**Product**
Three-axis area gantry with a billet gripper. It loads and unloads band saws and circular saws in a guarded cell.

**Who needs it and why**
- Metal stockholders and forges that still move heavy blanks by crane and sling.
- The crane is slow, ties up an operator and leaves the saw waiting.

**Load**
- 500 kg below the gripper.
- Round billets 100 to 650 mm in diameter; slabs 100 to 650 mm wide and at least 350 mm high.
- Aluminium and steel, wet with coolant or scaled.

**Reach and pace**
- Usable travel at least 1.8 m by 5.6 m.
- Pick up and put down with the billet's axis 300 to 950 mm above the floor.
- Loaded speed at least 1.6 m/s level and 1.0 m/s vertical.
- Put down within 10 mm of the taught place.

**Site**
- Space 5.2 m by 10 m, moving parts included; 4.8 m high in use. The hall crane's hook reaches 6 m for building it.
- Concrete floor, up to 25 mm out of level; it may be drilled.
- At most 4 t without a billet.
- 400 V three-phase supply. The control cabinet stands outside the cell.
- Two shifts a day in coolant mist and swarf.

**Safety**
- A power cut or stop must leave the billet gripped and hanging. If whatever holds the vertical axis fails, something else must hold.
- A loaded axis that runs into its end at full speed must be caught.

**Volume and making**
- 20 a year.
- We are a machine builder with sheet-metal, welding, machining, finishing and assembly shops. Outside firms supply castings, forgings, profiles, gears, heat treatment, mouldings and automation parts.

---

**What moves, and what stops it**

I budget 1,110 kg for the bridge, 255 for the carriage, 255 for the ram with its gripper, 200 for the jaws and 500 for the billet. So X moves about 2,320 kg, Y 1,210 kg and Z 955 kg. These are estimates until weighed.

The hardest stop is a loaded bridge that meets its end at 1.875 m/s. That is ½ × 2,320 × 1.875² = 4.1 kJ. Over a 70 mm buffer stroke it means 58 kN on average. With the carriage at one end, that side takes about 72% of it, or 21 kN a column.

A loaded carriage that meets its end brings only 2.1 kJ, or 14 kN over its buffers' 150 mm. One runway alone will guide the bridge sideways, so with the bridge at that runway's end one column sees about 16 kN. A 70 mm stroke would make that 34 kN. So the bridge's 21 kN is the worst case for a column.

**One beam or two**

A bridge of two beams with the ram between them would see no twist. A second 300 by 340 tube with a 6 mm wall adds 1,280 × 6 × 7,480 mm of steel, about 450 kg. With its seats and rails that breaks the 4 t limit.

One tube has a second moment of area of about 136 × 10⁶ mm⁴. With 11.9 kN in the middle of 7,686 mm it sags 3.9 mm. The billet hangs 680 mm ahead of the beam's middle, but the closed box twists little: at the billet about 0.6 mm down and at most 1.8 mm sideways. One beam leaves half of the 10 mm for everything else.

**Columns that forgive the floor**

Each column is a 320 mm square tube with a 4 mm wall on a welded flare. At the flare's top, 21 kN from the X buffer on a lever of 1,270 mm gives about 50 MPa. A bulkhead in the shaft takes the sideways thrust of the flare's panels, which would otherwise bend the thin walls.

Four hollow M48 screws stand over the anchors of each column. From the drawn height they can lift the base by 54 mm. Jack studs at the column's head then set the runway. The flare's base stands 170 mm further toward the inside of the cell.

At 20 gantries a year, laser-cut plate and sawn tube need no tooling of our own; a tube mill forms the tube to size on order. Welding bends them, though. So the X and Y rails and the Y rack lie on S355 bars that are milled after welding, each with a shoulder.

**Driving 7.5 metres**

A turning ball screw fails on the long axis. With a 34 mm core, held at both ends over 7.5 m, it whirls at about 170 rpm; a 40 mm lead needs 2,400 rpm for 1.6 m/s. Racks have no such limit. All three axes use module 4 and 20 teeth, 251 mm a turn.

X and Y each have an 11 N m servo (33 peak) on a 10:1 worm gearbox. At 85% efficiency the peak is 33 × 10 × 0.85 / 0.04 = 7.0 kN. X needs 2,320 × 1.5 = 3.5 kN for 1.5 m/s², and Y 1,210 × 4 = 4.8 kN for 4 m/s².

Two X motors could be synchronised electronically. One motor with two line shafts keeps the bridge square with the power off, and it is strong enough. The near wheels are flanged and guide the bridge. On the far rail everything has 5 mm of room each way, so the runways needn't be perfectly parallel.

**Lifting without swing**

A rope hoist is lower and lighter, but at 4 m/s² its load trails by 22°. A rigid ram runs in rollers instead. It is a 6063 extrusion, 210 mm square, which brings its hollow and its seats in one profile. The seats have 3 mm of stock, and milling it off removes the bow.

The hanging 9.4 kN meets 10.8 kN rated and 22.4 kN peak from a 32 N m servo at 16:1. The motor's brake holds 60 × 16 / 0.04 = 24 kN at the rack. A spring-applied clamp on the ram's rail holds another 18 kN, independent of gearbox and rack. It closes 0.3 s after its supply goes, so that both don't jerk the billet together.

**Holding a wet billet**

Magnets can't lift aluminium, and suction cups don't seal on scale. Two jaws with a shallow V centre the billet, and hardened serrated inserts bite through the film. Slabs bear on the flat lands beside the V.

A left- and right-hand Tr 28 x 5 screw closes both jaws with 12 kN each, the drive's peak. It locks itself, so a power cut changes nothing. On a slab, at an assumed friction of 0.6, the grip is 2 × 12 × 0.6 = 14.4 kN. Lifting at 2.5 m/s² needs 500 × 12.3 = 6.2 kN, but a brake stop while lowering needs up to 12.6. The drive's rated 8 kN would grip with only 9.6.

The screw lies 737 mm above the billet's axis. At the 12 kN peak, each jaw therefore tips with 8.8 kN m. Two rail carriages 200 mm apart take 44 kN each, against a static rating of 105. The slides that join them to the fingers are 42CrMo4; the fingers are 7075, to keep the hanging mass down.

**Rollers, swarf and oil**

Eight aluminium blocks each hold three sealed stud rollers round a flat rail. They form two mirrored sets, 80 of each a year. I mill them from bar rather than pay for two casting patterns.

Wipers clean the rails ahead of the rollers, oiled felts follow on the Y and Z rails, and foam pinions oil the drive pinions. Two automatic lubricators feed the foam. Windows in the carriage plate let a worn edge roller of the Y guides be changed in place.

**Cables over a long travel**

Power and signals enter at one connector in the near runway and reach the moving axes through three energy chains. The Y chain's upper run would hang free for more than 3 m near one stop. Two support rollers behind the bridge cut the longest free span to 1,898 mm. The sag there is still to be tested.

**Building it in the hall**

Columns and runways go up first. The bridge, with its carriage and trucks on, rolls in from the runways' ends. Then the stops go on. The pinions are pushed into mesh through the trucks, and the line shafts are clamped once the bridge is square.

The ram comes down from above. To clear the upper roller blocks and their wipers its top must rise to about 5.0 m, which the 6 m hook allows. Gripper, shelf, hood and chains follow.

**Check against the brief**

- Payload, 500 kg: met by the Z drive, with 15% in hand at rated force. Grip on wet and scaled metal: to be tested.
- Billets and slabs: met in diameter and width. Short billets: in steel, 500 kg at 650 mm diameter is only 192 mm long, so the V's inserts span 160 mm and bite with their whole width. Over 260 mm, each would hold 6 mm of it. To be tested with short and long billets. The jaws squeeze an 80 mm bar and pass over a 730 mm billet. Slabs need about 310 mm of height to cover the inserts on both lands. The jaws reach 165 mm below the axis, so small billets must lie on supports that leave them room. Whether the saws' tables do has to be asked of the buyer.
- Travel: met by the axes, 1.94 by 5.95 m between the overtravel switches. Beside the columns a long billet must stop earlier: their base plates stand 6.61 m apart, so 5.6 m of travel leaves 1.01 m for its length. We still need the buyer's longest billet, and beyond that length the columns must stand further apart.
- Axis height: met, 252 to 1,088 mm.
- Speed: met by the gearing, 1.875 m/s level and 1.125 m/s vertical.
- Put-down within 10 mm: to be tested. Sag and twist take about 5 mm.
- Space: met, about 4.6 by 8.9 m swept and 4.29 m high with the ram up.
- Mass: the first budget was 3.1 t and the pieces add up to about 3.5 t. Under 4 t, to be weighed.
- Floor: met, 54 mm of adjustment.
- Supply: met, 400 V from a separate cabinet.
- Two shifts in mist and swarf: to be tested.
- Power cut: met at rest, by the self-locking screw, the brake and the rail clamp. A brake stop while lowering could load a slab with up to 500 × 24 / 955 = 12.6 kN, against a grip of 2 × 12 × 0.6 = 14.4 kN: to be tested.
- Failed brake: missed. The clamp holds the standing load, but in the 0.3 s before it closes the ram can fall 0.44 m from rest, and the clamp's 18 kN then needs about 0.5 m more to stop it. A speed monitor on the ram, with its own battery, must drop a quicker clamp, but only when the ram outruns its drive and brake: with a sound brake, both would pull at the billet with 500 × (24 + 18) / 955 = 22 kN. If it can tell and bite within 0.1 s, the fall ends after about 0.1 m from rest, or 0.4 m from full lowering speed: to be tested. How the monitor reads the ram, how it tells a fall from a stop, and which clamp bites so fast have to be worked out.
- Full-speed stops: the buffers take 3 kJ each. Y puts 2.1 kJ on one, and Z less than 2 kJ with its rotor included: met on energy, once the overtravel switches have cut the drives. Z's switch trips only 12 mm, or 11 ms, before its buffer, so the cut-off time has to be worked out. X puts 2.0 kJ on each of two with the carriage in the middle, but about 2.9 kJ on one with it at an end, before the rotor's share. That is too near the limit, so X needs buffers for more energy: to be chosen and tested. Y's buffers have 150 mm of stroke, so the billet pulls along the jaws with 500 × 1.875² / 0.3 = 5.9 kN, against the 14.4 kN grip. With the ram low, that puts 5.9 × (1 + 1,860 / 663) = 22 kN on one guide roller, with ram and jaws still to be added and tested. A 70 mm stroke would make the billet pull with 500 × 25.1 = 12.6 kN and put 48 on the roller.

Weak spots remain. A billet taken at 950 mm rises only 138 mm more, so the cell needs free lanes between tables, which its layout has yet to show. If the jaw screw breaks, nothing else keeps the jaws shut, but its core bears only 12,000 / 398 = 30 MPa. Torsion, the thread's notch and fatigue must be added to that before release, and whether the jaws need a second hold stays open. If a nut breaks, a safety nut behind its carrier holds the jaw. We face its flange to fit without play, so that the grip stays. A loaded stop on the rear buffers also pitches the bridge forward. With the ram low the billet alone brings 12.6 kN × 2.05 m = 26 kN m. The counter rollers 192 mm behind the front wheels would bear 135 kN of it alone, before the bridge's weight helps. So a second pair runs behind the pinions, 0.9 m from the front wheels: 26 / 0.9 = 29 kN, nearly all on one roller with the carriage at an end. The front buffers are worse: there the bridge pitches back about its rear wheels, 0.478 m from the front counter rollers, and 26 / 0.478 = 54 kN, less what the weight takes. Ram and jaws add to the load, so it must be tested at rising speed. The same stop turns the carriage on the Y rails, whose face rollers run 0.37 m apart in height. The billet alone puts 12.6 × 2.22 / 0.37 = 76 kN on the lower two, and 60% of that, 45 kN, on the one nearer the ram: to be tested in the same runs. 54 kN would bend a roller's 20 mm stud with 54,000 × 13 / 785 = 894 MPa. So X's buffers must have 150 mm of stroke too, which brings the 54 kN to 25 and the 45 to 21, still to be set against the maker's limit. That takes 0.32 m of travel, of which 0.14 is spare, so the runways would grow by about 0.2 m.

The ram's speed monitor, its quicker clamp, and X's longer and stronger buffers with the runways for them are not in the model that follows yet. They hold up its release, since they keep the ram from falling and catch the loaded bridge.

design.py (build123d, millimetres) builds the pieces and their assembly, and ends with product, the parts list, where each made piece names the folder of its shop programs. Its other words: bodies: what moves as one, the first standing still; joins: how the copies of a body hold; joints: a tree, each at 0 in the pose drawn; stops: copies that meet at the end of a range; couples: gears, screws, belts and cables; followers: pushed along until they touch; cables: drawn only; order: each copy with the way it comes from, and how far; show: about six seconds of the product at work; stands: false if it is held, hung or bolted down; mounted: what a wall, door or bench holds; carries: the load of its use; yearly: how many are made in a year; spec: the ratings, loads, sizes and flows of such a product; drives: what moves each axis; tools: tool points with their payload; tolerances: datums, sizes and fits that matter, by piece. Part 1 of 5:

FILE: design.py
"""Three-axis area gantry with a billet gripper, 500 kg class: frame, bridge (X), carriage (Y), ram (Z) and two jaws."""
import math
from contextlib import contextmanager

from build123d import *


X, Y, Z = Vector(1, 0, 0), Vector(0, 1, 0), Vector(0, 0, 1)
BOTH = (-1, 1)

# Screws by their thread: pitch, clearance hole, counterbore, cap head, key. Cap screws are class 12.9; all on moving links go in with threadlocker
PITCH = {4: 0.7, 5: 0.8, 6: 1, 8: 1.25, 10: 1.5, 12: 1.75, 16: 2, 24: 3}
CLEAR = {4: 4.5, 5: 5.5, 6: 6.6, 8: 9, 10: 11, 12: 13.5, 16: 17.5, 24: 26}
SINK = {6: 11, 8: 15, 10: 18, 12: 20, 16: 26}
CAP_HEAD = {5: 8.5, 6: 10, 8: 13, 10: 16, 12: 18, 16: 24}
HEX_KEY = {5: 4, 6: 5, 8: 6, 10: 8, 12: 10, 16: 14}
BUTTON_HEAD = {4: (7.6, 2.2), 5: (9.5, 2.75), 6: (10.5, 3.3), 8: (14, 4.4)}
LEAD_IN = 1  # at the mouth of every seat
CLINCH_HOLE = 8.7  # self-clinching nut M6
WIDE_WASHER_T, LOCK_WASHER_T = 1.6, 2.5  # ISO 7093 M6 on plastic; a pair of wedge washers M10 on turning shafts
GROMMET_HOLE, GROMMET_BORE, GROMMET_D, GROMMET_LIP = 25, 19, 31, 2
TERMINAL_T, TERMINAL_D, TERMINAL_L, EARTH_D = 1, 6.7, 26.5, 5  # ring terminal M6 and its 6 mm2 earth lead
CIRCLIPS = {30: dict(groove=28.6, slot=1.6, t=1.5, back=3.5, lug=5), 40: dict(groove=37.5, slot=1.85, t=1.75, back=4.4, lug=6)}  # DIN 471

# Column: origin on the floor under the shaft, +y toward the inside of the cell
COLUMN_X, COLUMN_Y = 1160, 4040
SHAFT_W, SHAFT_WALL, SHAFT_R = 320, 4, 15
BASE_W, BASE_L, BASE_T, BASE_Z, BASE_R, BASE_SHIFT = 840, 1130, 20, 52, 50, 170
BASE_WINDOW = (670, 910)
FLARE_W, FLARE_L, FLARE_TOP, FLARE_T, FLARE_LAP = 690, 930, 1035, 4, 15
BULKHEAD_T, BULKHEAD_GAP, BULKHEAD_WINDOW = 6, 0.1, 200  # in the shaft, level with the flare's top
HEAD_L, HEAD_W, HEAD_T, HEAD_Z = 610, 410, 20, 1978
HEAD_WINDOW = 295
GUSSET_W, GUSSET_H, GUSSET_T, GUSSET_Y = 85, 240, 10, 135
FEET = [(i * 370, BASE_SHIFT + j * 515) for i in BOTH for j in BOTH]
PAD_D, PAD_T, PAD_SEAT = 125, 20, 5
JACK_D, JACK_PITCH, JACK_NECK, JACK_BORE, JACK_L, JACK_THREAD, JACK_FLATS, JACK_FLAT_L = 48, 2, 44, 25, 160, (10, 135), 41, 20
JACK_NUT_H, ANCHOR_L = 24, 226
SADDLE_X, SADDLE_L, SADDLE_W, SADDLE_T, STUD_Y = 272, 240, 380, 25, 160
SADDLE_WINDOW = (170, 230)
BLOCK_L, BLOCK_T, BLOCK_H, BLOCK_SCREWS, BLOCK_SCREW_Z, BLOCK_FOOT_X = 250, 25, 56, (-80, 0, 80), 32, 40

# Columns, runways and bridge are cold-formed, seam-welded tube, which the tube mill forms to these sizes on order.
# Runways and bridge have seat bars welded on. Each beam's seats and shoulders are milled in one pass after welding, which takes out the tube's bow.
# A runway's origin is its middle, +y toward the inside of the cell
FRAME_H, BEAM_W, BRIDGE_W, BEAM_H, BEAM_WALL, BEAM_R = 2400, 320, 300, 340, 6, 15
SEAT_STOCK, SEAT_T, SHOULDER_H = 20, 12, 4
PIN_D, PIN_L, PIN_SET, PIN_END = 8, 35, 10, 20  # a dowel at each end of every length of rail and rack: its depth in the seat, and its place from the end
RUNWAY_L, RUNWAY_Z = 3690, FRAME_H - BEAM_H / 2
BAND_W, BAND_T, BAND_Z = 30, 3, BEAM_H / 2 - BLOCK_SCREW_Z  # flat bands along a runway's other three edges, which balance the seats' welds
BLOCK_Y = BEAM_W / 2 + BAND_T + BLOCK_T / 2
LIFT_HOLE_D, LIFT_HOLE_X = 50, 1295
PORT_X, PORT_W, PORT_H, PORT_T, HAND_HOLE_Z = -1695, 115, 210, 2, 35
CAP_T, CAP_TAB_W, CAP_TAB_L, CAP_SCREW_Y, CAP_SCREW_IN = 3, 200, 45, 60, 30
SOCKET_WINDOW, SOCKET_SCREWS = (112, 36), (130, 32)  # heavy-duty connector size 24B
STOP_X, STOP_L, STOP_T, STOP_Z, STOP_SCREWS = 1757.5, 135, 60, (-163, 162), [(i * 35, z) for i in BOTH for z in (-130, 30)]
STOP_BUFFER_Z, STOP_SOCKET, STOP_PAD_W = 75, 55, 40  # the buffer stands in a socket, and the plate on two welded pads
HEEL_L, HEEL_T, HEEL_H, HEEL_SCREW = 100, 20, 40, 30
HEEL_X = STOP_X - (STOP_L + HEEL_L) / 2

# Buffers: hydraulic safety shock absorbers
BUFFER_D, BUFFER_L, BUFFER_STROKE, BUFFER_HEAD, BUFFER_STUD = 45, 225, 70, 10, 19
BUFFER_SHUT = BUFFER_L - BUFFER_STROKE
Y_BUFFER_MORE = 80  # Y's buffers have so much more stroke, in a cylinder that is longer by as much: the billet pulls along the jaws there

# Racks and pinions: straight teeth. The pinions' flanks are hobbed and hardened, but not ground
MODULE, TEETH, PRESSURE_ANGLE, BACKLASH, PINION_W = 4, 20, 20, 0.1, 30
TOOTH_PITCH = MODULE * math.pi
PINION_R = MODULE * TEETH / 2
TIP_D = 2 * (PINION_R + MODULE)
RACK_T, RACK_TIP, RACK_BACK = 30, 24, 18  # tips and back, from the row of screws
RAIL_T, RAIL_H, Y_RAIL_SCREW, Z_RAIL_SCREW = 25, 75, 52, 56  # the rows of screws, from the running edge
X_RAIL_L, X_RAIL_HOLES, X_RAIL_COUNT, X_RAIL_T, X_RAIL_TRACK, X_RAIL_TOP, X_RAIL_BOTTOM, X_RAIL_Z = 3675, 39, 3, 50, 23, 42, 24, 140
X_FLOAT = 5  # room at each side of all that runs along the far rail, where the bridge floats
Y_RAIL_L, Y_RAIL_HOLES, Y_RAIL_COUNT = 1490, 16, 5
OILER_TEETH, OILER_W, OILER_SHANKS, OILER_STUD = 14, 22, {"Short": 21, "Long": 52}, 15  # a foam pinion under each drive pinion oils its teeth
OILER_DROP = MODULE * (TEETH + OILER_TEETH) / 2
Z_RAIL_L, Z_RAIL_HOLES, Z_RACK_L, Z_RACK_HOLES = 2075, 12, 1100, 8
Z_RAIL_CLEAR = 10  # ISO 273 coarse for M8: the row is 1900 long
CROSS_X = -252.5  # the cross shaft, behind the bridge's middle
BRIDGE_X = -CROSS_X - 19 * TOOTH_PITCH  # the bridge stands with its pinions in a gap of each rack

# Cable troughs and energy chains
TROUGH_T, TROUGH_R = 2, 3
X_TROUGH_L, X_TROUGH_W, X_TROUGH_H, X_TROUGH_JOINT, TROUGH_HOLE_D, TROUGH_HOLE_Z, TROUGH_HOLES = 2000, 200, 122, -180, 10, 72, 21
CLIP_X, CLIP_W, CLIP_T, CLIP_DROP, CLIP_SCREW_Y = (-1760, -325, 325, 1760), 40, 8, 70, 45
Y_TROUGH_X, Y_TROUGH_Z, Y_TROUGH_W, Y_TROUGH_H, Y_TROUGH_MID, Y_TROUGH_END = -402.5, 210, 165, 70, 2480, 2500
SUPPORT_Y, SUPPORT_DROP = (-1150, -270), 18  # two rollers carry the Y chain's upper run; they lie so far under its moving end, which passes over them
SUPPORT_D, SUPPORT_TREAD, SUPPORT_RIM_D, SUPPORT_L, SUPPORT_AXLE, SUPPORT_STUD = 60, 150, 74, 166, 15, (12, 22)
SUPPORT_X, SUPPORT_POST_W, SUPPORT_SLOT, SUPPORT_WASHER_T = -495, 60, 26, 2.5  # each stands out from a post behind the trough, and is set for height in a slot
ARM_Y, ARM_W, ARM_T, ARM_SCREW_Z, ARM_SCREW = (-3200, -1830, *SUPPORT_Y, 1150, 1830, 3200), 125, 6, 85, 35
CHAIN_BAND, CHAIN_END, CHAIN_FLOOR = 10, 70, 4
SWIVEL_L, SWIVEL_FLOOR, X_SWIVEL, Y_SWIVEL = 55, 25, -195, 200  # the X and Y chains' moving end brackets; their pins' places on the bridge and on the carriage
RAM_Y = -1180
# A chain's bend travels half as far as its axis. Where the upper run of the X chain is used up, its last link swings down on the bracket's pin,
# and the chain hangs from there into its trough. The Y chain is fixed at the bridge's middle and keeps its whole bend from stop to stop;
# its upper run lies on the support rollers, and sags between the last one and the bend.
X_CHAIN = dict(w=180, h=55, r=192, link=90, loop=-585, fixed=150, moving=BRIDGE_X + X_SWIVEL + SWIVEL_L, sag=0, swivel=True)
Y_CHAIN = dict(w=140, h=55, r=200, link=90, loop=1255, fixed=0, moving=RAM_Y + Y_SWIVEL - SWIVEL_L, sag=25, swivel=True)
Z_CHAIN = dict(w=90, h=45, r=153, link=68, loop=3960, fixed=3540, moving=3530, sag=0, swivel=False)
LANES = (50, 30, 10, -10, -30, -50, 68)  # six cables and the earth lead, side by side
Y_LANES = (None, -55, -30, -8, 14, 34, 50)  # the same in the Y trough
Z_EARTH_LANE = 14
DROP_X = [X_CHAIN["fixed"] + gap for gap in (70, 110, 70, 110, 70, 110, 30)]  # where they go down into the runway

# Bridge: origin in the middle of its tube
BRIDGE_Z, BRIDGE_L = 2290, 7480
BRIDGE_SEAM = 1600 - BRIDGE_L / 2  # tube is sawn up to 6000 long, so the bridge has a butt weld near one end, ground flush and spanned by both seats
END_STOCK, END_T, END_WINDOW, END_SCREWS, END_DOWELS = 25, 20, (180, 280), [(i * 118, z) for i in BOTH for z in (-120, -10, 100)], [(i * 118, -65) for i in BOTH]
RAIL_EDGE_Z, RACK_Z, Y_SEAT_X = 200, 72, BRIDGE_W / 2 + SEAT_T
TRUCK_T, TRUCK_Y, TRUCK_TOP = 40, BRIDGE_L / 2 + END_T, 210
TRUCK_FRONT, TRUCK_REAR = 425, -495  # the edges that the strikers hook over
TRUCK_OUTLINE = [(-245, TRUCK_TOP), (TRUCK_REAR, 110), (TRUCK_REAR, -155), (-215, -155), (-165, -205), (235, -205), (235, -75), (TRUCK_FRONT, -75), (TRUCK_FRONT, 55), (605, 125), (605, TRUCK_TOP)]
RAIL_ROW = RUNWAY_Z + X_RAIL_Z - BRIDGE_Z  # the X rails' row of screws, seen from the bridge
CROSS_Z = RAIL_ROW - X_RAIL_BOTTOM + 1 + MODULE - PINION_R
WHEEL_D, WHEEL_FLANGE, WHEEL_X = 100, 118, (515, -155)
WHEEL_Z = RAIL_ROW + X_RAIL_TOP + WHEEL_D / 2
UNIT_L, UNIT_Y, UNIT_Z, UNIT_SCREWS = 180, (-43, 40), (-45, 68), [(i * 75, z) for i in BOTH for z in (-25, 22)]
ROLLER_D, ROLLER_W, STUD_D, STUD_L, STUD_GRIP, ECCENTRIC_D, ECCENTRIC_L = 52, 24, 20, 41, 26, 24, 18  # stud roller NUKRE 52; its eccentric sets it by 1 each way
COUNTER_X, COUNTER_Z = (323, -392), RAIL_ROW - X_RAIL_BOTTOM - ROLLER_D / 2  # the rear one, behind the pinion, keeps the bridge from pitching forward
BOSS_D, BOSS_T, BOSS_PILOT, BOSS_L, BOSS_CIRCLE, NUT_ROOM = 130, 18, 60, 74, 100, 42
BOSS_NECK_D, BOSS_NECK_L = 48, 22  # passes under the teeth
STRIKER_L, STRIKER_W, STRIKER_H, STRIKER_HOOK, STRIKER_SCREWS = 85, 55, 56, 20, [(-22, i * 15) for i in BOTH]
STRIKER_Z = RUNWAY_Z + STOP_BUFFER_Z - BRIDGE_Z
Y_STOP_X, Y_STOP_L, Y_STOP_T, Y_STOP_Z, Y_STOP_BUFFER, Y_STOP_SCREWS = 270, 80, 40, (-80, 78), 26, [(i * 22, -20) for i in BOTH]  # from the truck's top
APRON_X, APRON_FLANGE_X, APRON_Z, APRON_W, APRON_T, APRON_LIP, APRON_SCREWS, APRON_SCREW_Z = (-250, 225), -55, 275, 356, 5, 27, (-25, 85, 195), 192
LEG_X, LEG_W, LEG_T, PORTAL_T = -205, 60, 10, 8
PORTAL_GAP, PORTAL_Y, APRON_SLOT = X_CHAIN["w"] + 4, TRUCK_Y + TRUCK_T - COLUMN_Y, X_SWIVEL + 145  # the chain swings down between the legs, and through a slot in the apron
PORTAL_Z = FRAME_H + CLIP_T + TROUGH_T + 2 * X_CHAIN["r"] - BRIDGE_Z
# Each X pinion runs in two bearings, in a housing that sits in the truck
HOUSING_D, HOUSING_PLAY, HOUSING_Z, HOUSING_BORE, HOUSING_FLANGE_D, HOUSING_FLANGE_T, HOUSING_CIRCLE = 100, 0.15, (-50, 44), 72, 140, 12, 120
X_PINION_FACE, X_PINION_END = COLUMN_Y - BEAM_W / 2 - SEAT_T - X_RAIL_TRACK - X_FLOAT - TRUCK_Y, -105
LINE_D, LINE_WALL, LINE_Y, HUB_D, HUB_L, HUB_SCREW, HUB_SEAT = 80, 2, 100, 110, 40, 32, 14  # line shafts with split clamping hubs
X_MOUNT_T, X_MOUNT_Z, X_MOUNT_L, X_MOUNT_SCREWS = 10, (-100, 80), 195, [(y, z) for y in (135, 170) for z in (-75, 55)]
X_SWITCH, X_OILER, X_HOSE_Z = (-335, -130), (420, -100), -120
GUARD_X, GUARD_Z, GUARD_T, GUARD_ROOM, GUARD_FLOOR, GUARD_SCREWS = (-70, 60), (-111, 27), 70, 52, -104, [(-61, z) for z in (-60, -95)]  # round each X pinion and its oiler
CAM_L, CAM_W, CAM_T, CAM_SCREW, SWITCH_D, SWITCH_HOLE, SWITCH_L, SWITCH_GAP = 160, 25, 12, 60, 18, 18.5, 110, 4

# Worm gearboxes and servos. offset: of the worm from the output; shaft, key: in the hollow output; torque: the motor's, rated and peak, in N m
SMALL = dict(offset=-60, worm=16, length=140, half=76, neck=150, cap=120, shaft=30, key=(8, 7, 4), screw=10, holes=(30, 64, -95),
             frame=126, pilot=110, circle=130, motor_screw=8, motor_shaft=24, motor_l=290, ratio=10, torque=(11, 33), brake=18, amps=10)
LARGE = dict(offset=90, worm=22, length=170, half=105, neck=190, cap=190, shaft=40, key=(12, 8, 5), screw=12, holes=(-80, 88, 145),
             frame=155, pilot=130, circle=165, motor_screw=10, motor_shaft=32, motor_l=350, ratio=16, torque=(32, 66), brake=60, amps=26)
COVER_T, WORM_EFFICIENCY, MOTOR_RPM = 10, 0.85, 4500
BEARING_BORE, BEARING_D, BEARING_W, SHOULDER_D = 55, 100, 21, 64  # ball bearing 6211
X_BEARING_BORE, X_BEARING_D, X_BEARING_W, X_SHOULDER_D = 40, 80, 18, 50  # ball bearing 6208
BEARING_PRESS, SEAT_DEPTH, PINION_PASS = 0.02, 28, 91  # m5 on the shaft and N7 in the plate, against a shoulder that the pinion passes through

# Carriage: origin on the back of its plate, behind the ram, at the height of the bridge's middle
GUIDE_L, GUIDE_V, GUIDE_W, GUIDE_ROLLER, GUIDE_SLOT = 160, (-27, 80), 135, 30, 29  # roller block: along the rail, off its edge, across it
EAR_W, EAR_V, EAR_FOOT, EAR_R, CASTING_R = 82.5, 48, 45, (20, 12), 6  # its ear reaches so far behind the rail, and is undercut from there to the foot; edges are rounded
GUIDE_SCREWS, GUIDE_GRIP = [(i * 66, v) for i in BOTH for v in (14, 58)], 116
WIPER_W, WIPER_TOP, WIPER_T, WIPER_R, WIPER_SCREWS = 76, 46, 8, 12, [(i * 24, 34) for i in BOTH]
FELT_T, FELT_BITE = 5, 0.2  # an oiled felt behind each wiper presses on the rail
CARRIAGE_X = Y_SEAT_X + RAIL_T / 2 + GUIDE_W / 2
PLATE_T, PLATE_Y, PLATE_Z, TOWER_Y, TOWER_Z = 35, (-317, 420), RAIL_EDGE_Z + GUIDE_V[1], (-225, 255), 545
Y_GUIDE_Y, Z_GUIDE_Z = (PLATE_Y[0] + GUIDE_L / 2, PLATE_Y[1] - GUIDE_L / 2), (-148, 455)
Y_DRIVE = (-182.5, RACK_Z - RACK_TIP + MODULE - PINION_R)
Z_DRIVE = (-RACK_TIP + MODULE - PINION_R, 390)
SPACER_L, SPACER_Y, SPACER_H, SPACER_SLOT = 150, (-107.5, 41.5), 156, BEARING_D + 2
COVER_W, COVER_SHEET, COVER_SHIFT, COVER_SCREW = 82, 2, 7, 34  # over the window at each corner of the plate, through which an edge roller is changed
CHEEK_W, CHEEK_T, CHEEK_Z, CHEEK_SCREW = 40, 25, (-55, 242), 45
POST_T, POST_SET, POST_SCREWS = 20, 32, (-115, PLATE_T / 2)  # the shelf's two stands: set in from the carriage's ends
POST_Y = (PLATE_Y[0] + POST_SET, PLATE_Y[1] - POST_SET)
POST_X, POST_HEEL, POST_Z = (-150, 85), -85, (345, 370)
SHELF_ARM_X, SHELF_ARM_TIP = (-420, 105), 8
STRIP_X, STRIP_Z, STRIP_T, STRIP_SCREW_Z = (-40, PLATE_T - 3), 170, 4, 140
DECK_Z, DECK_T, DECK_CUT = 398, 15, (-560, 65)
DECK_OUTLINE = [(-655, PLATE_Y[0]), (110, PLATE_Y[0]), (110, -232), (-215, -232), (-215, 330), (110, 330), (110, PLATE_Y[1]), (DECK_CUT[0], PLATE_Y[1]), DECK_CUT, (-720, DECK_CUT[1])]
RISER_W, RISER_T, RISER_R, RISER_FOOT, RISER_SCREW = 120, 5, 6, 42, 35  # lifts the Y chain's end to the height of its bend
RISER_WEB, RISER_CABLES = -549, -530  # its web and the cables go down ahead of the support rollers
CLAMP_Z, CLAMP_H, CLAMP_SCREWS = 220, 140, [(y, i * 52) for y in (-155, -190) for i in BOTH]  # rail clamp
Y_SWITCH, Z_SWITCH = (-173, Y_GUIDE_Y[1] - GUIDE_L / 2 - 35), (40, 230)
Z_BUFFER, Z_BRACKET, Z_BRACKET_SCREWS = (26, -55), (50, 56, 80), [(i * 16, z) for i in BOTH for z in (-18, -62)]  # between plate and ram
OILER, OILER_SCREW, BOX, BOX_SCREW = (-290, -170), 44, (-300, 90), 35
CHAIN_Y, MAST_T, MAST_Z, MAST_SCREWS = 200, 8, (410, 1325), (435, 480)  # the Z chain's mast

# Hood, in the carriage's frame
HOOD_T, HOOD_R, HOOD_X, HOOD_SEAM, HOOD_Y, HOOD_BOTTOM, HOOD_TOP, HOOD_BEVEL = 2, 3, (-470, 520), 110, (PLATE_Y[0], 145), -75, 972, (118, 132)
HOOD_OPENING = (-5, 345, -155)  # from x, to x, from y
SEAM_T, SEAM_SCREW_X, SEAM_SCREW_Z, HOOD_SCREW_X, HOOD_SCREW_Z = 8, 21, (462, 696, 924), 137, (-9, 222)
CLEAT_W, CLEAT_Y, CLEAT_FEET, CLEAT_SCREWS = 20, (-300, -110), (-285, -125), (-260, -205, -150)
CABLE_WAY = (-100, -15)  # through the hood's back
STAY_Z, STAY_H, STAY_T, STAY_X, STAY_SCREW = 150, 80, 4, 205, 22

# Ram: origin in the middle of its lower end
RAM_W, RAM_L, RAM_BEVEL, RAM_GROOVE, RAM_Z = 210, 2135, 36, 8, 1740
RAM_X = PLATE_T + GUIDE_W / 2 - RAIL_T / 2 + RAM_W / 2
RAM_STOCK = 3  # on the extrusion's seats for rails, rack and tool flange: milling it off takes out the bow
Z_RAIL_EDGE, Z_RACK_Z = 135, 1140
Z_RACK_DOWEL = 12  # one dowel in the middle carries the lifted weight; the rack is clocked in about it and screwed tight
RAM_STOP_L, RAM_STOP_Y, RAM_STOP_H, RAM_STOP_SCREW = 50, (-78, 40), 100, 20
RAM_VOID = [(-88, 42), (-70, 48), (-40, 68), (-34, 98), (44, 98), (50, 70), (70, 50), (98, 44)]  # one half
RAM_CORES = [(x, i * y) for x, y in ((-58, 82), (72, 72)) for i in BOTH]
LUG_Z, LUG_T, LUG_SCREWS, LUG_CABLE_Y, CONDUIT_Z = 1725, 6, (18, 38), -15, 680
CATCH_H, CATCH_SCREWS, RAM_LID_T = 56, (16, 40), 3
FLANGE_X, FLANGE_W, FLANGE_T, FLANGE_R = (-155, 355), 270, 40, 45
FLANGE_DOWELS, FLANGE_DOWEL_L = [(-94, i * 49) for i in BOTH], 24
FLANGE_SCREWS = [(x, i * y) for x, y in ((-122, 20), (135, 88), (325, 88)) for i in BOTH]

# Gripper: origin in the middle of its top face; a jaw is drawn on the +x side
GRIPPER_X, JAW_MOTOR_D, JAW_MOTOR_H, JAW_MOTOR_PILOT, JAW_MOTOR_SCREW, CONDUIT_D = 243, 150, 113, 100, 45, 48
TOP_L, TOP_W, TOP_T, TOP_STOCK, TOP_BEVEL = 760, 228, 20, 25, 8
SIDE_L, SIDE_Z, SIDE_T, SIDE_BEVEL = 935, (-292, -25), 12, (100, 72)
SIDE_SCREWS, SIDE_DOWELS, SLIDER_SCREW = [(i * 118, z) for i in BOTH for z in (-79, -240)], [(i * 118, -162) for i in BOTH], (425, -266)
HANGER_L, HANGER_H, HANGER_END, HANGER_T, WEAR_L, WEAR_H, WEAR_T = 280, 229, 26, 12, 890, 24, 27.5
BILLET_D, BILLET_L, BILLET_Y, BILLET_Z = 530, 1270, 25, -830
BILLET_BORE = (330, 1110)  # solid, it would weigh 757 kg: the test billet is bored from its far end to the rated 500 kg
VEE_ANGLE, JAW_PAD_T, JAW_PAD_W, JAW_PAD_Z, JAW_PAD_ROOT, JAW_PAD_GRIP, JAW_PAD_SCREWS = 15, 55, 290, (-995, -605), 28, 58, (-645, -752, -859)
INSERT_L, INSERT_W, INSERT_T, INSERT_SCREW, INSERT_SINK, SERRATION, SERRATION_DEPTH = 100, 40, 16, 30, 11, 5, 2.2  # hardened, with pyramid teeth
INSERT_FLANK, INSERT_Y, INSERT_LAND = 55, 60, 135  # their middles, from the V's root: up the flanks for billets, on the lands for slabs
VEE_X = (BILLET_D / 2 + INSERT_T) / math.cos(math.radians(VEE_ANGLE))
VEE_DEPTH = JAW_PAD_T - JAW_PAD_ROOT
VEE_H = 2 * VEE_DEPTH / math.tan(math.radians(VEE_ANGLE))
FINGER_X, FINGER_T, FINGER_W, FINGER_Z, FINGER_BEVEL = VEE_X + JAW_PAD_ROOT, 146, 170, (-985, -110), (55, 45)
HEAD_SCREW_Y, HEAD_SCREW_Z = 62, (-152, -236)  # the four screws in the finger's face
HEAD_WALL, HEAD_RIB, HEAD_FLOOR, HEAD_CORNER = 40, (-39, 37), -264, 11  # the finger's head
RIB_SCREWS = [(x, z) for x in (25, 58) for z in (-152, -225)]
TRACK_Y, TRACK_L, TRACK_W, TRACK_T, TRACK_PITCH, TRACK_H = 69, 720, 28, 28, 40, 45  # roller rail 30
RUNNER_L, RUNNER_W, RUNNER_HOLES, RUNNER_X = 132, 60, (60, 40), (-350, -150)
SLIDE_TAIL, SLIDE_STEP, SLIDE_FOOT, SLIDE_H, TAIL_H, TAIL_R, FOOT_R, TAIL_SINK, BUMPER_T = -400, -246, -10, 108, 43, 18, 30, 13, 20  # the tail passes over the other finger
SPINDLE_D, SPINDLE_L, SPINDLE_LEAD, SPINDLE_Z = 28, 980, 5, -93  # just over the fingers and between the slides
CARRIER_T, CARRIER_W, CARRIER_Z, CARRIER_SCREWS = 30, 75, (-205, -63), [(i * 20, z) for i in BOTH for z in (-131, -190)]
CARRIER_SET, CARRIER_SEAT_Z = 12, CARRIER_Z[0] - 1  # the carrier is let into the finger, so that its nut stops short of the bevel box
NUT_D, NUT_FLANGE, NUT_SCREWS = 42, (14, 72, 52), [(i * 27, SPINDLE_Z + j * 15) for i in BOTH for j in BOTH]
SAFETY_NUT_L = 30
BEVEL_W, BEVEL_SCREWS, BEVEL_SHAFT, JAW_MOTOR_SHAFT = 75, [(i * 30, j * 30) for i in BOTH for j in BOTH], 18, 20
LANTERN_BORE, SPIGOT_L = 42, 8

# Travels, from stop to stop. The last BUFFER_STROKE at each end of X, Y and Z is the buffer's, and on Y the Y_BUFFER_MORE before it
X_STOP, Y_STOP = STOP_X - STOP_L / 2 + STOP_SOCKET - BUFFER_SHUT - STRIKER_HOOK, TRUCK_Y + TRUCK_T - BUFFER_SHUT - Y_BUFFER_MORE
X_RANGE = (-X_STOP - BRIDGE_X - TRUCK_REAR, X_STOP - BRIDGE_X - TRUCK_FRONT)
Y_RANGE = (-Y_STOP - RAM_Y - PLATE_Y[0], Y_STOP - RAM_Y - PLATE_Y[1])
Z_RANGE = (-700, 300)
Z_BUFFER_Z = (TOWER_Z - 10, RAM_Z + Z_RANGE[1] - BRIDGE_Z + BUFFER_SHUT)  # their seats: one stands under the ram's stop, one hangs over the tool flange
RAM_STOP_Z = BRIDGE_Z + Z_BUFFER_Z[0] + BUFFER_SHUT - Z_RANGE[0] - RAM_Z
JAW_RANGE = (-FINGER_X - (SLIDE_STEP + FINGER_T - HEAD_WALL - BUMPER_T) / 2, (TRACK_L - RUNNER_L) / 2 - RUNNER_X[1] - FINGER_X)  # closes far enough to squeeze a bar of 80, and opens to pass over one of 730
JAW_CLEAR, SET_DOWN = 40, RAM_Z - FLANGE_T + BILLET_Z - BILLET_D / 2  # the jaws let go, and the billet lies on the floor
# A cam trips its switch so far before the buffer, and keeps it tripped over the buffer's stroke
CAM_LEAD, Z_CAM_LEAD = 70, 12
X_CAMS = [BRIDGE_X + X_SWITCH[0] + end - i * (BUFFER_STROKE + CAM_LEAD - CAM_L / 2) for end, i in zip(X_RANGE, BOTH)]
Y_CAMS = [RAM_Y + Y_SWITCH[1] + end - i * (BUFFER_STROKE + CAM_LEAD - (CAM_L - Y_BUFFER_MORE) / 2) for end, i in zip(Y_RANGE, BOTH)]
Z_CAMS = [BRIDGE_Z + Z_SWITCH[1] - RAM_Z - end + i * (BUFFER_STROKE + Z_CAM_LEAD - CAM_L / 2) for end, i in zip(Z_RANGE, BOTH)]


# ---------------------------------------------------------------- features

def on(origin, z=Z, x=None):
    return Location(Plane(origin, x_dir=x, z_dir=z))


def about(size, middle=0):
    return middle - size / 2, middle + size / 2


def row(length, count, middle=0):
    """Evenly spaced places, half a pitch from each end."""
    return [middle + length * ((k + 0.5) / count - 0.5) for k in range(count)]


def row_ends(length, count):
    """The dowels' places in so many lengths that lie end to end."""
    return [middle + i * (length / count / 2 - PIN_END) for middle in row(length, count) for i in BOTH]


def bolt_circle(d):
    return [(i * d / math.sqrt(8), j * d / math.sqrt(8)) for i in BOTH for j in BOTH]


def brick(xs, ys, zs, mode=Mode.ADD):
    with Locations((min(xs), min(ys), min(zs))):
        Box(*(max(span) - min(span) for span in (xs, ys, zs)), align=Align.MIN, mode=mode)


def patch(xs, ys, mode=Mode.ADD):
    with Locations((min(xs), min(ys))):
        Rectangle(max(xs) - min(xs), max(ys) - min(ys), align=Align.MIN, mode=mode)


def outline(points, mode=Mode.ADD):
    turning = sum(a[0] * b[1] - a[1] * b[0] for a, b in zip(points, points[1:] + points[:1]))
    Polygon(*(points if turning > 0 else points[::-1]), align=None, mode=mode)


def rod(d, start, way, length):
    with Locations(on(start, way)):
        Cylinder(d / 2, length, align=(Align.CENTER, Align.CENTER, Align.MIN))


def drill(d, spots, face, depth):
    """Holes that go in at the spots; face is the way that the surface looks."""
    with Locations(*(on(spot, face) for spot in spots)):
        Cylinder(d / 2, depth, align=(Align.CENTER, Align.CENTER, Align.MAX), mode=Mode.SUBTRACT)


def tap(m, spots, face, depth):
    """Blind threads, with the tap drill's run-out under them."""
    drill(m, spots, face, depth)
    drill(m - PITCH[m], spots, face, depth + 2 * PITCH[m])


def sink(m, spots, face, depth, head=None):
    """Counterbored holes for cap screws."""
    drill(CLEAR[m], spots, face, depth)
    drill(SINK[m], spots, face, head or m + 1)


def fitted(d, spots, face, depth):
    """Reamed or bored seats, with a lead-in on the side that their part comes from."""
    drill(d, spots, face, depth)
    with Locations(*(on(spot, -face) for spot in spots)):
        Cone(d / 2 + LEAD_IN, d / 2, LEAD_IN, align=(Align.CENTER, Align.CENTER, Align.MIN), mode=Mode.SUBTRACT)


def turned(profile):
    """The half section (radius, z) of a round piece, for revolve."""
    with BuildSketch(Plane.XZ) as section:
        outline(profile)
    return section.sketch


def folded(path, t, r):
    """The section of a bent sheet in the YZ plane: path is its mid-line, r the inside radius of the bends."""
    points = [Vector(p) for p in path]
    ways = [(b - a).normalized() for a, b in zip(points, points[1:])]
    turns = list(zip(ways[:1] + ways, ways + ways[-1:]))
    with BuildSketch(Plane.YZ) as section:
        faces = {side: [p + Z.cross(a + b) * (side * t / 2 / (1 + a.dot(b))) for p, (a, b) in zip(points, turns)] for side in BOTH}
        outline([(p.X, p.Y) for p in faces[-1] + faces[1][::-1]])
        for side in BOTH:
            for p, (a, b) in list(zip(faces[side], turns))[1:-1]:
                fillet(section.vertices().sort_by_distance(p)[0], r if a.cross(b).Z * side > 0 else r + t)
    return section.sketch


def tube_section(plane, w, h, wall, r):
    with BuildSketch(plane) as section:
        RectangleRounded(w, h, r)
        RectangleRounded(w - 2 * wall, h - 2 * wall, r - wall, mode=Mode.SUBTRACT)
    return section.sketch


def keyway(size, z, length):
    """A DIN 6885 keyway in the +y side of a shaft along z."""
    width, _, depth = size["key"]
    with BuildSketch(Plane((0, size["shaft"] / 2 - depth, z), x_dir=Z, z_dir=Y)) as slot:
        SlotOverall(length, width)
    extrude(slot.sketch, amount=depth, mode=Mode.SUBTRACT)


def keyway_floor(size):
    """In the hub, from the axis."""
    _, height, depth = size["key"]
    return size["shaft"] / 2 - depth + height + 0.3


def keyed_bore(size, zs):
    drill(size["shaft"], [(0, 0, zs[1])], Z, zs[1] - zs[0])
    brick(about(size["key"][0]), (0, keyway_floor(size)), zs, Mode.SUBTRACT)


def pinion_teeth(teeth=TEETH):
    """The involute outline, with a tooth on the x axis."""
    pitch = MODULE * teeth / 2
    base, root, tip = pitch * math.cos(math.radians(PRESSURE_ANGLE)), pitch - 1.25 * MODULE, pitch + MODULE
    involute = lambda r: math.sqrt((r / base) ** 2 - 1) - math.acos(base / r)
    half = lambda r: (TOOTH_PITCH / 2 - BACKLASH) / 2 / pitch + involute(pitch) - involute(r)
    polar = lambda r, a: (r * math.cos(a), r * math.sin(a))
    radii, step, foot = [base + (tip - base) * k / 4 for k in range(5)], 2 * math.pi / teeth, half(base) + (0.3 / root if teeth == TEETH else 0)
    with BuildSketch() as gear:
        with BuildLine():
            for a in (k * step for k in range(teeth)):
                for side in BOTH:
                    Line(polar(root, a + side * foot), polar(base, a + side * half(base)))
                    Spline(*(polar(r, a + side * half(r)) for r in radii))
                ThreePointArc(*(polar(tip, a + k * half(tip)) for k in (-1, 0, 1)))
                ThreePointArc(polar(root, a + foot), polar(root, a + step / 2), polar(root, a + step - foot))
        make_face()
    return gear.sketch


def gearbox_screws(size):
    near, y, far = size["holes"]
    return [(x, i * y) for x in (near, far) for i in BOTH]


def motor_screws(size):
    return bolt_circle(size["circle"])


def end_floor(chain, moving):
    """The length of an end bracket's floor: under a swivel it is cut back, to let the last link swing down."""
    return SWIVEL_FLOOR if moving and chain["swivel"] else CHAIN_END


def chain_screws(chain, moving=False):
    """Across the chain, and in from its fixed or moving end."""
    return [(i * (chain["w"] / 2 - CHAIN_BAND - 9), end_floor(chain, moving) / 2) for i in BOTH]


# ---------------------------------------------------------------- columns

def make_base_plate():
    with BuildPart() as plate:
        with BuildSketch():
            RectangleRounded(BASE_W, BASE_L, BASE_R)
            RectangleRounded(*BASE_WINDOW, 40, mode=Mode.SUBTRACT)
        extrude(amount=BASE_T)
        drill(JACK_D + 2, [(x, y - BASE_SHIFT, BASE_T) for x, y in FEET], Z, BASE_T)
    return plate.part


FLARE_H = FLARE_TOP - BASE_Z - BASE_T
SIDE_LEAN, OUTER_LEAN, INNER_LEAN = (FLARE_W - SHAFT_W) / 2, (FLARE_L - SHAFT_W) / 2 - BASE_SHIFT, (FLARE_L - SHAFT_W) / 2 + BASE_SHIFT


def flare_panel(foot, shift, lean):
    """A panel of the flare, with the middle of its top edge over the origin."""
    slope = math.hypot(FLARE_H, lean)
    with BuildPart() as panel:
        with BuildSketch():
            outline([(shift - foot / 2, 0), (shift + foot / 2, 0), (SHAFT_W / 2, slope), (-SHAFT_W / 2, slope)])
        extrude(amount=FLARE_T)
    return panel.part


def make_side_panel():
    return flare_panel(FLARE_L, BASE_SHIFT, SIDE_LEAN)


def make_outer_panel():
    return flare_panel(FLARE_W, 0, OUTER_LEAN)


def make_inner_panel():
    return flare_panel(FLARE_W, 0, INNER_LEAN)


SHAFT_L = HEAD_Z - FLARE_TOP + FLARE_LAP


def make_column_shaft():
    with BuildPart() as shaft:
        extrude(tube_section(Plane.XY, SHAFT_W, SHAFT_W, SHAFT_WALL, SHAFT_R), amount=SHAFT_L)
    return shaft.part


def make_column_bulkhead():
    """Takes the sideways thrust of the flare's panels, which would bend the shaft's walls."""
    inset = SHAFT_WALL + BULKHEAD_GAP
    with BuildPart() as plate:
        with BuildSketch():
            RectangleRounded(SHAFT_W - 2 * inset, SHAFT_W - 2 * inset, SHAFT_R - inset)
            RectangleRounded(BULKHEAD_WINDOW, BULKHEAD_WINDOW, 30, mode=Mode.SUBTRACT)
        extrude(amount=BULKHEAD_T)
    return plate.part


def make_head_plate():
    with BuildPart() as plate:
        with BuildSketch():
            RectangleRounded(HEAD_L, HEAD_W, 20)
            RectangleRounded(HEAD_WINDOW, HEAD_WINDOW, 30, mode=Mode.SUBTRACT)
        extrude(amount=HEAD_T)
        drill(CLEAR[24], [(i * SADDLE_X, j * STUD_Y, HEAD_T) for i in BOTH for j in BOTH], Z, HEAD_T)
    return plate.part


def make_gusset():
    with BuildPart() as gusset:
        with BuildSketch(Plane.XZ):
            outline([(0, 0), (GUSSET_W, 0), (GUSSET_W, -8), (4, -GUSSET_H), (0, -GUSSET_H)])
        extrude(amount=GUSSET_T / 2, both=True)
    return gusset.part


PAD_PROFILE = [(JACK_BORE / 2, 0), (PAD_D / 2 - 1, 0), (PAD_D / 2, 1), (PAD_D / 2, PAD_T - 3), (PAD_D / 2 - 3, PAD_T), (JACK_NECK / 2 + 1.5, PAD_T), (JACK_NECK / 2 + 0.5, PAD_T - 1),
               (JACK_NECK / 2 + 0.5, PAD_T - PAD_SEAT), (JACK_BORE / 2, PAD_T - PAD_SEAT)]
JACK_PROFILE = [(JACK_BORE / 2, 0), (JACK_NECK / 2 - 1, 0), (JACK_NECK / 2, 1), (JACK_NECK / 2, JACK_THREAD[0] - 2), (JACK_D / 2, JACK_THREAD[0]), (JACK_D / 2, JACK_THREAD[1]),
                (JACK_NECK / 2, JACK_THREAD[1] + 2), (JACK_NECK / 2, JACK_L - 1), (JACK_NECK / 2 - 1, JACK_L), (JACK_BORE / 2, JACK_L)]


def make_floor_pad():
    with BuildPart() as pad:
        revolve(turned(PAD_PROFILE), Axis.Z)
    return pad.part


def make_levelling_screw():
    """Hollow, M48 x 2, with two flats for a spanner."""
    with BuildPart() as screw:
        revolve(turned(JACK_PROFILE), Axis.Z)
        for i in BOTH:
            brick((i * JACK_FLATS / 2, i * JACK_D), about(JACK_D), (JACK_L - JACK_FLAT_L, JACK_L), Mode.SUBTRACT)
    return screw.part


SADDLE_SCREWS = [(i * BLOCK_FOOT_X, j * BLOCK_Y) for i in BOTH for j in BOTH]


def make_saddle_plate():
    with BuildPart() as plate:
        with BuildSketch():
            RectangleRounded(SADDLE_L, SADDLE_W, 10)
            RectangleRounded(*SADDLE_WINDOW, 20, mode=Mode.SUBTRACT)
        extrude(amount=-SADDLE_T)
        drill(24, [(0, j * STUD_Y, 0) for j in BOTH], Z, SADDLE_T)
        drill(CLEAR[10], [(x, y, 0) for x, y in SADDLE_SCREWS], Z, SADDLE_T)
    return plate.part


def make_fixing_block():
    with BuildPart() as block:
        with BuildSketch(Plane.XZ):
            patch(about(BLOCK_L), (0, BLOCK_H))
            fillet(vertices().group_by(Axis.Y)[-1], 10)
        extrude(amount=BLOCK_T / 2, both=True)
        sink(8, [(x, -BLOCK_T / 2, BLOCK_SCREW_Z) for x in BLOCK_SCREWS], -Y, BLOCK_T)
        tap(10, [(i * BLOCK_FOOT_X, 0, 0) for i in BOTH], -Z, 20)
    return block.part


# ---------------------------------------------------------------- runways

X_RAIL_SCREWS, X_RAIL_PINS = row(X_RAIL_L, X_RAIL_HOLES), row_ends(X_RAIL_L, X_RAIL_COUNT)
RUNWAY_FIXINGS = [i * COLUMN_X + j * SADDLE_X + x for i in BOTH for j in BOTH for x in BLOCK_SCREWS]
HEEL_SCREWS = [i * HEEL_X + j * HEEL_SCREW for i in BOTH for j in BOTH]
X_CAM_Z = BRIDGE_Z + X_SWITCH[1] - RUNWAY_Z
PORT_SCREWS = [(PORT_X, -BEAM_W / 2, i * (PORT_H / 2 - 20)) for i in BOTH]
FRAME_EARTH = (PORT_X + 15, BEAM_W / 2 - BEAM_WALL, -HAND_HOLE_Z)  # across from a hand hole and clear of the stop plate


def runway(cabled):
    side, top = BEAM_W / 2, BEAM_H / 2
    with BuildPart() as beam:
        extrude(tube_section(Plane.YZ, BEAM_W, BEAM_H, BEAM_WALL, BEAM_R), amount=RUNWAY_L / 2, both=True)
        drill(CLEAR[8], [(x, side, X_RAIL_Z) for x in X_RAIL_SCREWS + X_RAIL_PINS], Y, BEAM_WALL)  # the seats' and pads' taps and reamers run out here
        drill(CLEAR[12], [(i * STOP_X + x, side, z) for i in BOTH for x, z in STOP_SCREWS], Y, BEAM_WALL)
        drill(CLEAR[6], [(i * (RUNWAY_L / 2 - CAP_SCREW_IN), j * CAP_SCREW_Y, -top) for i in BOTH for j in BOTH], -Z, BEAM_WALL)
        drill(8, [(x, side, -BAND_Z) for x in HEEL_SCREWS], Y, BEAM_WALL)
        for j in BOTH:
            drill(8, [(x, j * side, -BAND_Z) for x in RUNWAY_FIXINGS], Y * j, BEAM_WALL)
            drill(LIFT_HOLE_D, [(i * LIFT_HOLE_X, j * side, 0) for i in BOTH], Y * j, BEAM_WALL)
        if cabled:
            drill(8, [(x, j * CLIP_SCREW_Y, top) for x in CLIP_X for j in BOTH], Z, BEAM_WALL)
            drill(GROMMET_HOLE, [(x, y, top) for x, y in zip(DROP_X, LANES)], Z, BEAM_WALL)
            drill(6, [FRAME_EARTH], -Y, BEAM_WALL)
            drill(6, [(x + i * CAM_SCREW, side, X_CAM_Z) for x in X_CAMS for i in BOTH], Y, BEAM_WALL)
            drill(LIFT_HOLE_D, [(PORT_X, -side, i * HAND_HOLE_Z) for i in BOTH], -Y, BEAM_WALL)  # two hand holes under a plate for the long window
            drill(5, PORT_SCREWS, -Y, BEAM_WALL)
    return beam.part


def make_near_runway():
    return runway(cabled=True)


def make_far_runway():
    return runway(cabled=False)


# Seats, across the beam's face: the bar, its shoulder, and (place, thread) of each row of screws
X_LEDGE, Y_LEDGE, Y_ROW = X_RAIL_Z - X_RAIL_BOTTOM, RAIL_EDGE_Z - RAIL_H, RAIL_EDGE_Z - Y_RAIL_SCREW
X_SEAT = dict(length=X_RAIL_L / X_RAIL_COUNT, holes=X_RAIL_HOLES // X_RAIL_COUNT, bar=(X_LEDGE - 6, BEAM_H / 2), shoulder=(X_LEDGE - 6, X_LEDGE), rows=[(X_RAIL_Z, 8)])
UPPER_SEAT = dict(length=Y_RAIL_L, holes=Y_RAIL_HOLES, bar=(RACK_Z - 14, BEAM_H / 2), shoulder=(RACK_Z + RACK_BACK, Y_LEDGE), rows=[(RACK_Z, 8), (Y_ROW, 10)])
LOWER_SEAT = dict(length=Y_RAIL_L, holes=Y_RAIL_HOLES, bar=(-BEAM_H / 2, 8 - Y_LEDGE), shoulder=(-Y_LEDGE, 8 - Y_LEDGE), rows=[(-Y_ROW, 10)])

def seat_bar(size):
    """x runs along the beam, z off its face. It is welded on in lengths of one rail"""
    length = size["length"]
    with BuildPart() as bar:
        brick(about(length), size["bar"], (0, SEAT_T))
        brick(about(length), size["shoulder"], (SEAT_T, SEAT_T + SHOULDER_H))
        for y, m in size["rows"]:
            drill(m, [(x, y, SEAT_T) for x in row(length, size["holes"])], Z, SEAT_T)
            fitted(PIN_D, [(x, y, SEAT_T) for x in row_ends(length, 1)], Z, SEAT_T)
    return bar.part


def make_runway_seat():
    return seat_bar(X_SEAT)


def band(length, screws=()):
    """Its threads are tapped in line with the tube's."""
    with BuildPart() as bar:
        brick(about(length), about(BAND_T), about(BAND_W))
        for x in screws:
            drill(8, [(x, BAND_T / 2, 0)], Y, BAND_T)
    return bar.part


def make_upper_band():
    return band(RUNWAY_L)


def make_outer_band():
    return band(RUNWAY_L, RUNWAY_FIXINGS)


def make_inner_band():
    return band(2 * STOP_X - STOP_L, RUNWAY_FIXINGS + HEEL_SCREWS)


def make_stop_heel():
    """A blow on the buffer turns the stop plate's foot against it."""
    with BuildPart() as heel:
        brick(about(HEEL_L), (0, HEEL_T), about(HEEL_H))
        sink(8, [(i * HEEL_SCREW, HEEL_T, 0) for i in BOTH], Y, HEEL_T)
    return heel.part


def make_port_plate():
    with BuildPart() as plate:
        with BuildSketch(Plane.XZ):
            RectangleRounded(PORT_W, PORT_H, 40)
        extrude(amount=PORT_T)
        drill(CLEAR[5], [(0, 0, z) for _, _, z in PORT_SCREWS], Y, PORT_T)
    return plate.part


CAP_W, CAP_H = BEAM_W - 2 * BEAM_WALL - 1, BEAM_H - 2 * BEAM_WALL - 0.5
CAP_PATH = [(CAP_TAB_L, CAP_T / 2), (CAP_T / 2, CAP_T / 2), (CAP_T / 2, CAP_H - CAP_T / 2), (CAP_TAB_L, CAP_H - CAP_T / 2)]
SOCKET_SPOTS = [(i * SOCKET_SCREWS[0] / 2, 0, CAP_H / 2 + j * SOCKET_SCREWS[1] / 2) for i in BOTH for j in BOTH]


def end_cap(socket):
    """A plate in the tube's mouth, with a tab at the top and one at the bottom."""
    with BuildPart() as cap:
        with BuildSketch(Plane.XZ):
            with Locations((0, CAP_H / 2)):
                RectangleRounded(CAP_W, CAP_H, BEAM_R - BEAM_WALL)
            patch(about(CAP_TAB_W + 2 * CAP_T), (0, 3 * CAP_T), Mode.SUBTRACT)
            patch(about(CAP_TAB_W + 2 * CAP_T), (CAP_H - 3 * CAP_T, CAP_H), Mode.SUBTRACT)
        extrude(amount=-CAP_T)
        extrude(folded(CAP_PATH, CAP_T, CAP_T), amount=CAP_TAB_W / 2, both=True)
        drill(CLINCH_HOLE, [(j * CAP_SCREW_Y, CAP_SCREW_IN, 0) for j in BOTH], -Z, CAP_T)
        if socket:
            brick(about(SOCKET_WINDOW[0]), (0, CAP_T), about(SOCKET_WINDOW[1], CAP_H / 2), Mode.SUBTRACT)
            drill(CLEAR[4], SOCKET_SPOTS, -Y, CAP_T)
    return cap.part


def make_end_cap():
    return end_cap(socket=False)


def make_socket_cap():
    return end_cap(socket=True)


STOP_REBATE_Z, STOP_PADS = X_SEAT["bar"][0] - 2, sorted({z for _, z in STOP_SCREWS})
STOP_BUFFER = (STOP_SOCKET - STOP_L / 2, STOP_T / 2, STOP_BUFFER_Z)


def make_stop_plate():
    """Its buffer points toward -x."""
    with BuildPart() as stop:
        brick(about(STOP_L), (0, STOP_T), STOP_Z)
        brick(about(STOP_L), (0, X_RAIL_T + 1), (STOP_REBATE_Z, STOP_Z[1]), Mode.SUBTRACT)  # clears the rail
        sink(12, [(x, STOP_T, z) for x, z in STOP_SCREWS], Y, STOP_T)
        drill(BUFFER_D + 1, [STOP_BUFFER], X, STOP_SOCKET)
        tap(12, [STOP_BUFFER], -X, BUFFER_STUD + 5)
    return stop.part


def make_mirrored_stop_plate():
    with BuildPart() as stop:
        mirror(make_stop_plate(), Plane.YZ)
    return stop.part


def make_stop_pad():
    with BuildPart() as pad:
        brick(about(STOP_L), (0, SEAT_T), about(STOP_PAD_W))
        drill(12, [(x, SEAT_T, 0) for x, z in STOP_SCREWS if z == STOP_PADS[0]], Y, SEAT_T)
    return pad.part


CLIP_Y = -(BEAM_W + CLIP_T) / 2 - BAND_T - 1
CLIP_PATH = [(CLIP_Y, -CLIP_DROP), (CLIP_Y, CLIP_T / 2), (X_TROUGH_W / 2, CLIP_T / 2)]
CLIP_R = 12


def make_trough_clip():
    with BuildPart() as clip:
        extrude(folded(CLIP_PATH, CLIP_T, CLIP_R), amount=CLIP_W / 2, both=True)
        drill(CLEAR[8], [(0, j * CLIP_SCREW_Y, CLIP_T) for j in BOTH], Z, CLIP_T)
    return clip.part


def trough_path(w, h):
    side = (w - TROUGH_T) / 2
    return [(-side, h), (-side, TROUGH_T / 2), (side, TROUGH_T / 2), (side, h)]


X_TROUGH_PATH, Y_TROUGH_PATH = trough_path(X_TROUGH_W, X_TROUGH_H), trough_path(Y_TROUGH_W, Y_TROUGH_H)


def x_trough(end):
    """The length ahead of the joint (1) or behind it (-1)."""
    middle = X_TROUGH_JOINT + end * X_TROUGH_L / 2
    with BuildPart() as trough:
        extrude(folded(X_TROUGH_PATH, TROUGH_T, TROUGH_R), amount=X_TROUGH_L / 2, both=True)
        drill(TROUGH_HOLE_D, [(x, X_TROUGH_W / 2, TROUGH_HOLE_Z) for x in row(X_TROUGH_L, TROUGH_HOLES)], Y, X_TROUGH_W)
        drill(CLEAR[8], [(x - middle, j * CLIP_SCREW_Y, 0) for x in CLIP_X if (x - X_TROUGH_JOINT) * end > 0 for j in BOTH], -Z, TROUGH_T)
        if end > 0:
            drill(CLINCH_HOLE, [(X_CHAIN["fixed"] - back - middle, y, 0) for y, back in chain_screws(X_CHAIN)], -Z, TROUGH_T)
            brick((min(DROP_X) - 20 - middle, max(DROP_X) + 20 - middle), about(170), (0, TROUGH_T), Mode.SUBTRACT)
    return trough.part


def make_front_trough():
    return x_trough(1)


def make_rear_trough():
    return x_trough(-1)


def switch_cam(length):
    with BuildPart() as cam:
        brick(about(length), about(CAM_W), (0, CAM_T))
        sink(6, [(i * CAM_SCREW, 0, CAM_T) for i in BOTH], Z, CAM_T)
    return cam.part


def make_switch_cam():
    return switch_cam(CAM_L)


def make_long_switch_cam():
    """Keeps the Y switch tripped over its buffers' longer stroke."""
    return switch_cam(CAM_L + Y_BUFFER_MORE)


# ---------------------------------------------------------------- bridge

Y_RAILS = row(Y_RAIL_COUNT * Y_RAIL_L, Y_RAIL_COUNT)
Y_RAIL_SCREWS, Y_RAIL_PINS = row(Y_RAIL_COUNT * Y_RAIL_L, Y_RAIL_COUNT * Y_RAIL_HOLES), row_ends(Y_RAIL_COUNT * Y_RAIL_L, Y_RAIL_COUNT)
Y_CAM_X = CARRIAGE_X + Y_SWITCH[0]
SHORT_TUBE, LONG_TUBE = (-BRIDGE_L / 2, BRIDGE_SEAM), (BRIDGE_SEAM, BRIDGE_L / 2)
X_MOTOR_EXIT = (-480, Y_TROUGH_W / 2, 30)  # where the X motor's cable leaves the trough's rear wall


def bridge_tube(span):
    side, inside = BRIDGE_W / 2, lambda spots: [spot for spot in spots if span[0] < spot[1] < span[1]]
    with BuildPart() as beam:
        extrude(tube_section(Plane.XZ.offset(-span[1]), BRIDGE_W, BEAM_H, BEAM_WALL, BEAM_R), amount=span[1] - span[0])
        for z, m in UPPER_SEAT["rows"] + LOWER_SEAT["rows"]:  # the seats' taps and reamers run out here
            drill(CLEAR[m], inside([(side, y, z) for y in Y_RAIL_SCREWS + Y_RAIL_PINS]), X, BEAM_WALL)
        drill(8, inside([(-side, y + i * ARM_SCREW, ARM_SCREW_Z) for y in ARM_Y for i in BOTH] + [(-side, y, z) for y, z in X_MOUNT_SCREWS]), -X, BEAM_WALL)
        if span is LONG_TUBE:
            drill(6, [(-side, X_OILER[0] + i * OILER_SCREW, X_OILER[1]) for i in BOTH], -X, BEAM_WALL)
        drill(6, inside([(Y_CAM_X, y + i * CAM_SCREW, BEAM_H / 2) for y in Y_CAMS for i in BOTH]), Z, BEAM_WALL)
    return beam.part


def make_short_bridge_tube():
    return bridge_tube(SHORT_TUBE)


def make_long_bridge_tube():
    return bridge_tube(LONG_TUBE)


def make_upper_seat():
    """Carries the upper rail and the rack, one against each side of its shoulder."""
    return seat_bar(UPPER_SEAT)


def make_lower_seat():
    return seat_bar(LOWER_SEAT)


def make_bridge_end_plate():
    """Its +y side is faced after welding, square to the seats and to the bridge's length."""
    with BuildPart() as plate:
        with BuildSketch(Plane.XZ):
            RectangleRounded(BRIDGE_W, BEAM_H, BEAM_R)
            RectangleRounded(*END_WINDOW, 30, mode=Mode.SUBTRACT)
        extrude(amount=END_T / 2, both=True)
        drill(16, [(x, END_T / 2, z) for x, z in END_SCREWS], Y, END_T)
        drill(14, [(x, END_T / 2, z) for x, z in END_DOWELS], Y, END_T)
    return plate.part


BOSS_SCREWS, HOUSING_SCREWS = bolt_circle(BOSS_CIRCLE), bolt_circle(HOUSING_CIRCLE)
TRUCK_EDGES = {1: TRUCK_FRONT, -1: TRUCK_REAR}


def truck(side):
    """The plate at the far (1) or near (-1) end of the bridge; its inner face lies on y = 0."""
    out, face = side * TRUCK_T, Y * side
    with BuildPart() as plate:
        with BuildSketch(Plane.XZ):
            outline(TRUCK_OUTLINE)
            fillet(vertices(), 12)
        extrude(amount=-out)
        drill(CLEAR[16], [(x, out, z) for x, z in END_SCREWS], face, TRUCK_T)
        fitted(14, [(x, out, z) for x, z in END_DOWELS], face, TRUCK_T)
        fitted(BOSS_PILOT, [(x, 0, COUNTER_Z) for x in COUNTER_X], -face, TRUCK_T)
        drill(8, [(middle + x, out, COUNTER_Z + z) for middle in COUNTER_X for x, z in BOSS_SCREWS], face, TRUCK_T)
        tap(12, [(middle + x, out, WHEEL_Z + z) for middle in WHEEL_X for x, z in UNIT_SCREWS], face, 25)
        tap(12, [(edge + end * x, out, STRIKER_Z + z) for end, edge in TRUCK_EDGES.items() for x, z in STRIKER_SCREWS], face, 32)
        fitted(HOUSING_D, [(CROSS_X, 0, CROSS_Z)], -face, TRUCK_T)
        drill(8, [(CROSS_X + x, out, CROSS_Z + z) for x, z in HOUSING_SCREWS], face, TRUCK_T)
        tap(10, [(CROSS_X, out, CROSS_Z - OILER_DROP)], face, OILER_STUD + 4)
        drill(CLEAR[8], [(CROSS_X, out, X_HOSE_Z)], face, TRUCK_T)
        drill(CLEAR[6], [(CROSS_X + x, out, CROSS_Z + z) for x, z in GUARD_SCREWS], face, TRUCK_T)
        tap(12, [(Y_STOP_X + x, out, TRUCK_TOP + z) for x, z in Y_STOP_SCREWS], face, 29)
        if side < 0:
            tap(8, [(x, out, APRON_SCREW_Z) for x in APRON_SCREWS], face, 18)
            drill(SWITCH_HOLE, [(X_SWITCH[0], out, X_SWITCH[1])], face, TRUCK_T)
    return plate.part


def make_near_truck():
    return truck(-1)


def make_far_truck():
    return truck(1)
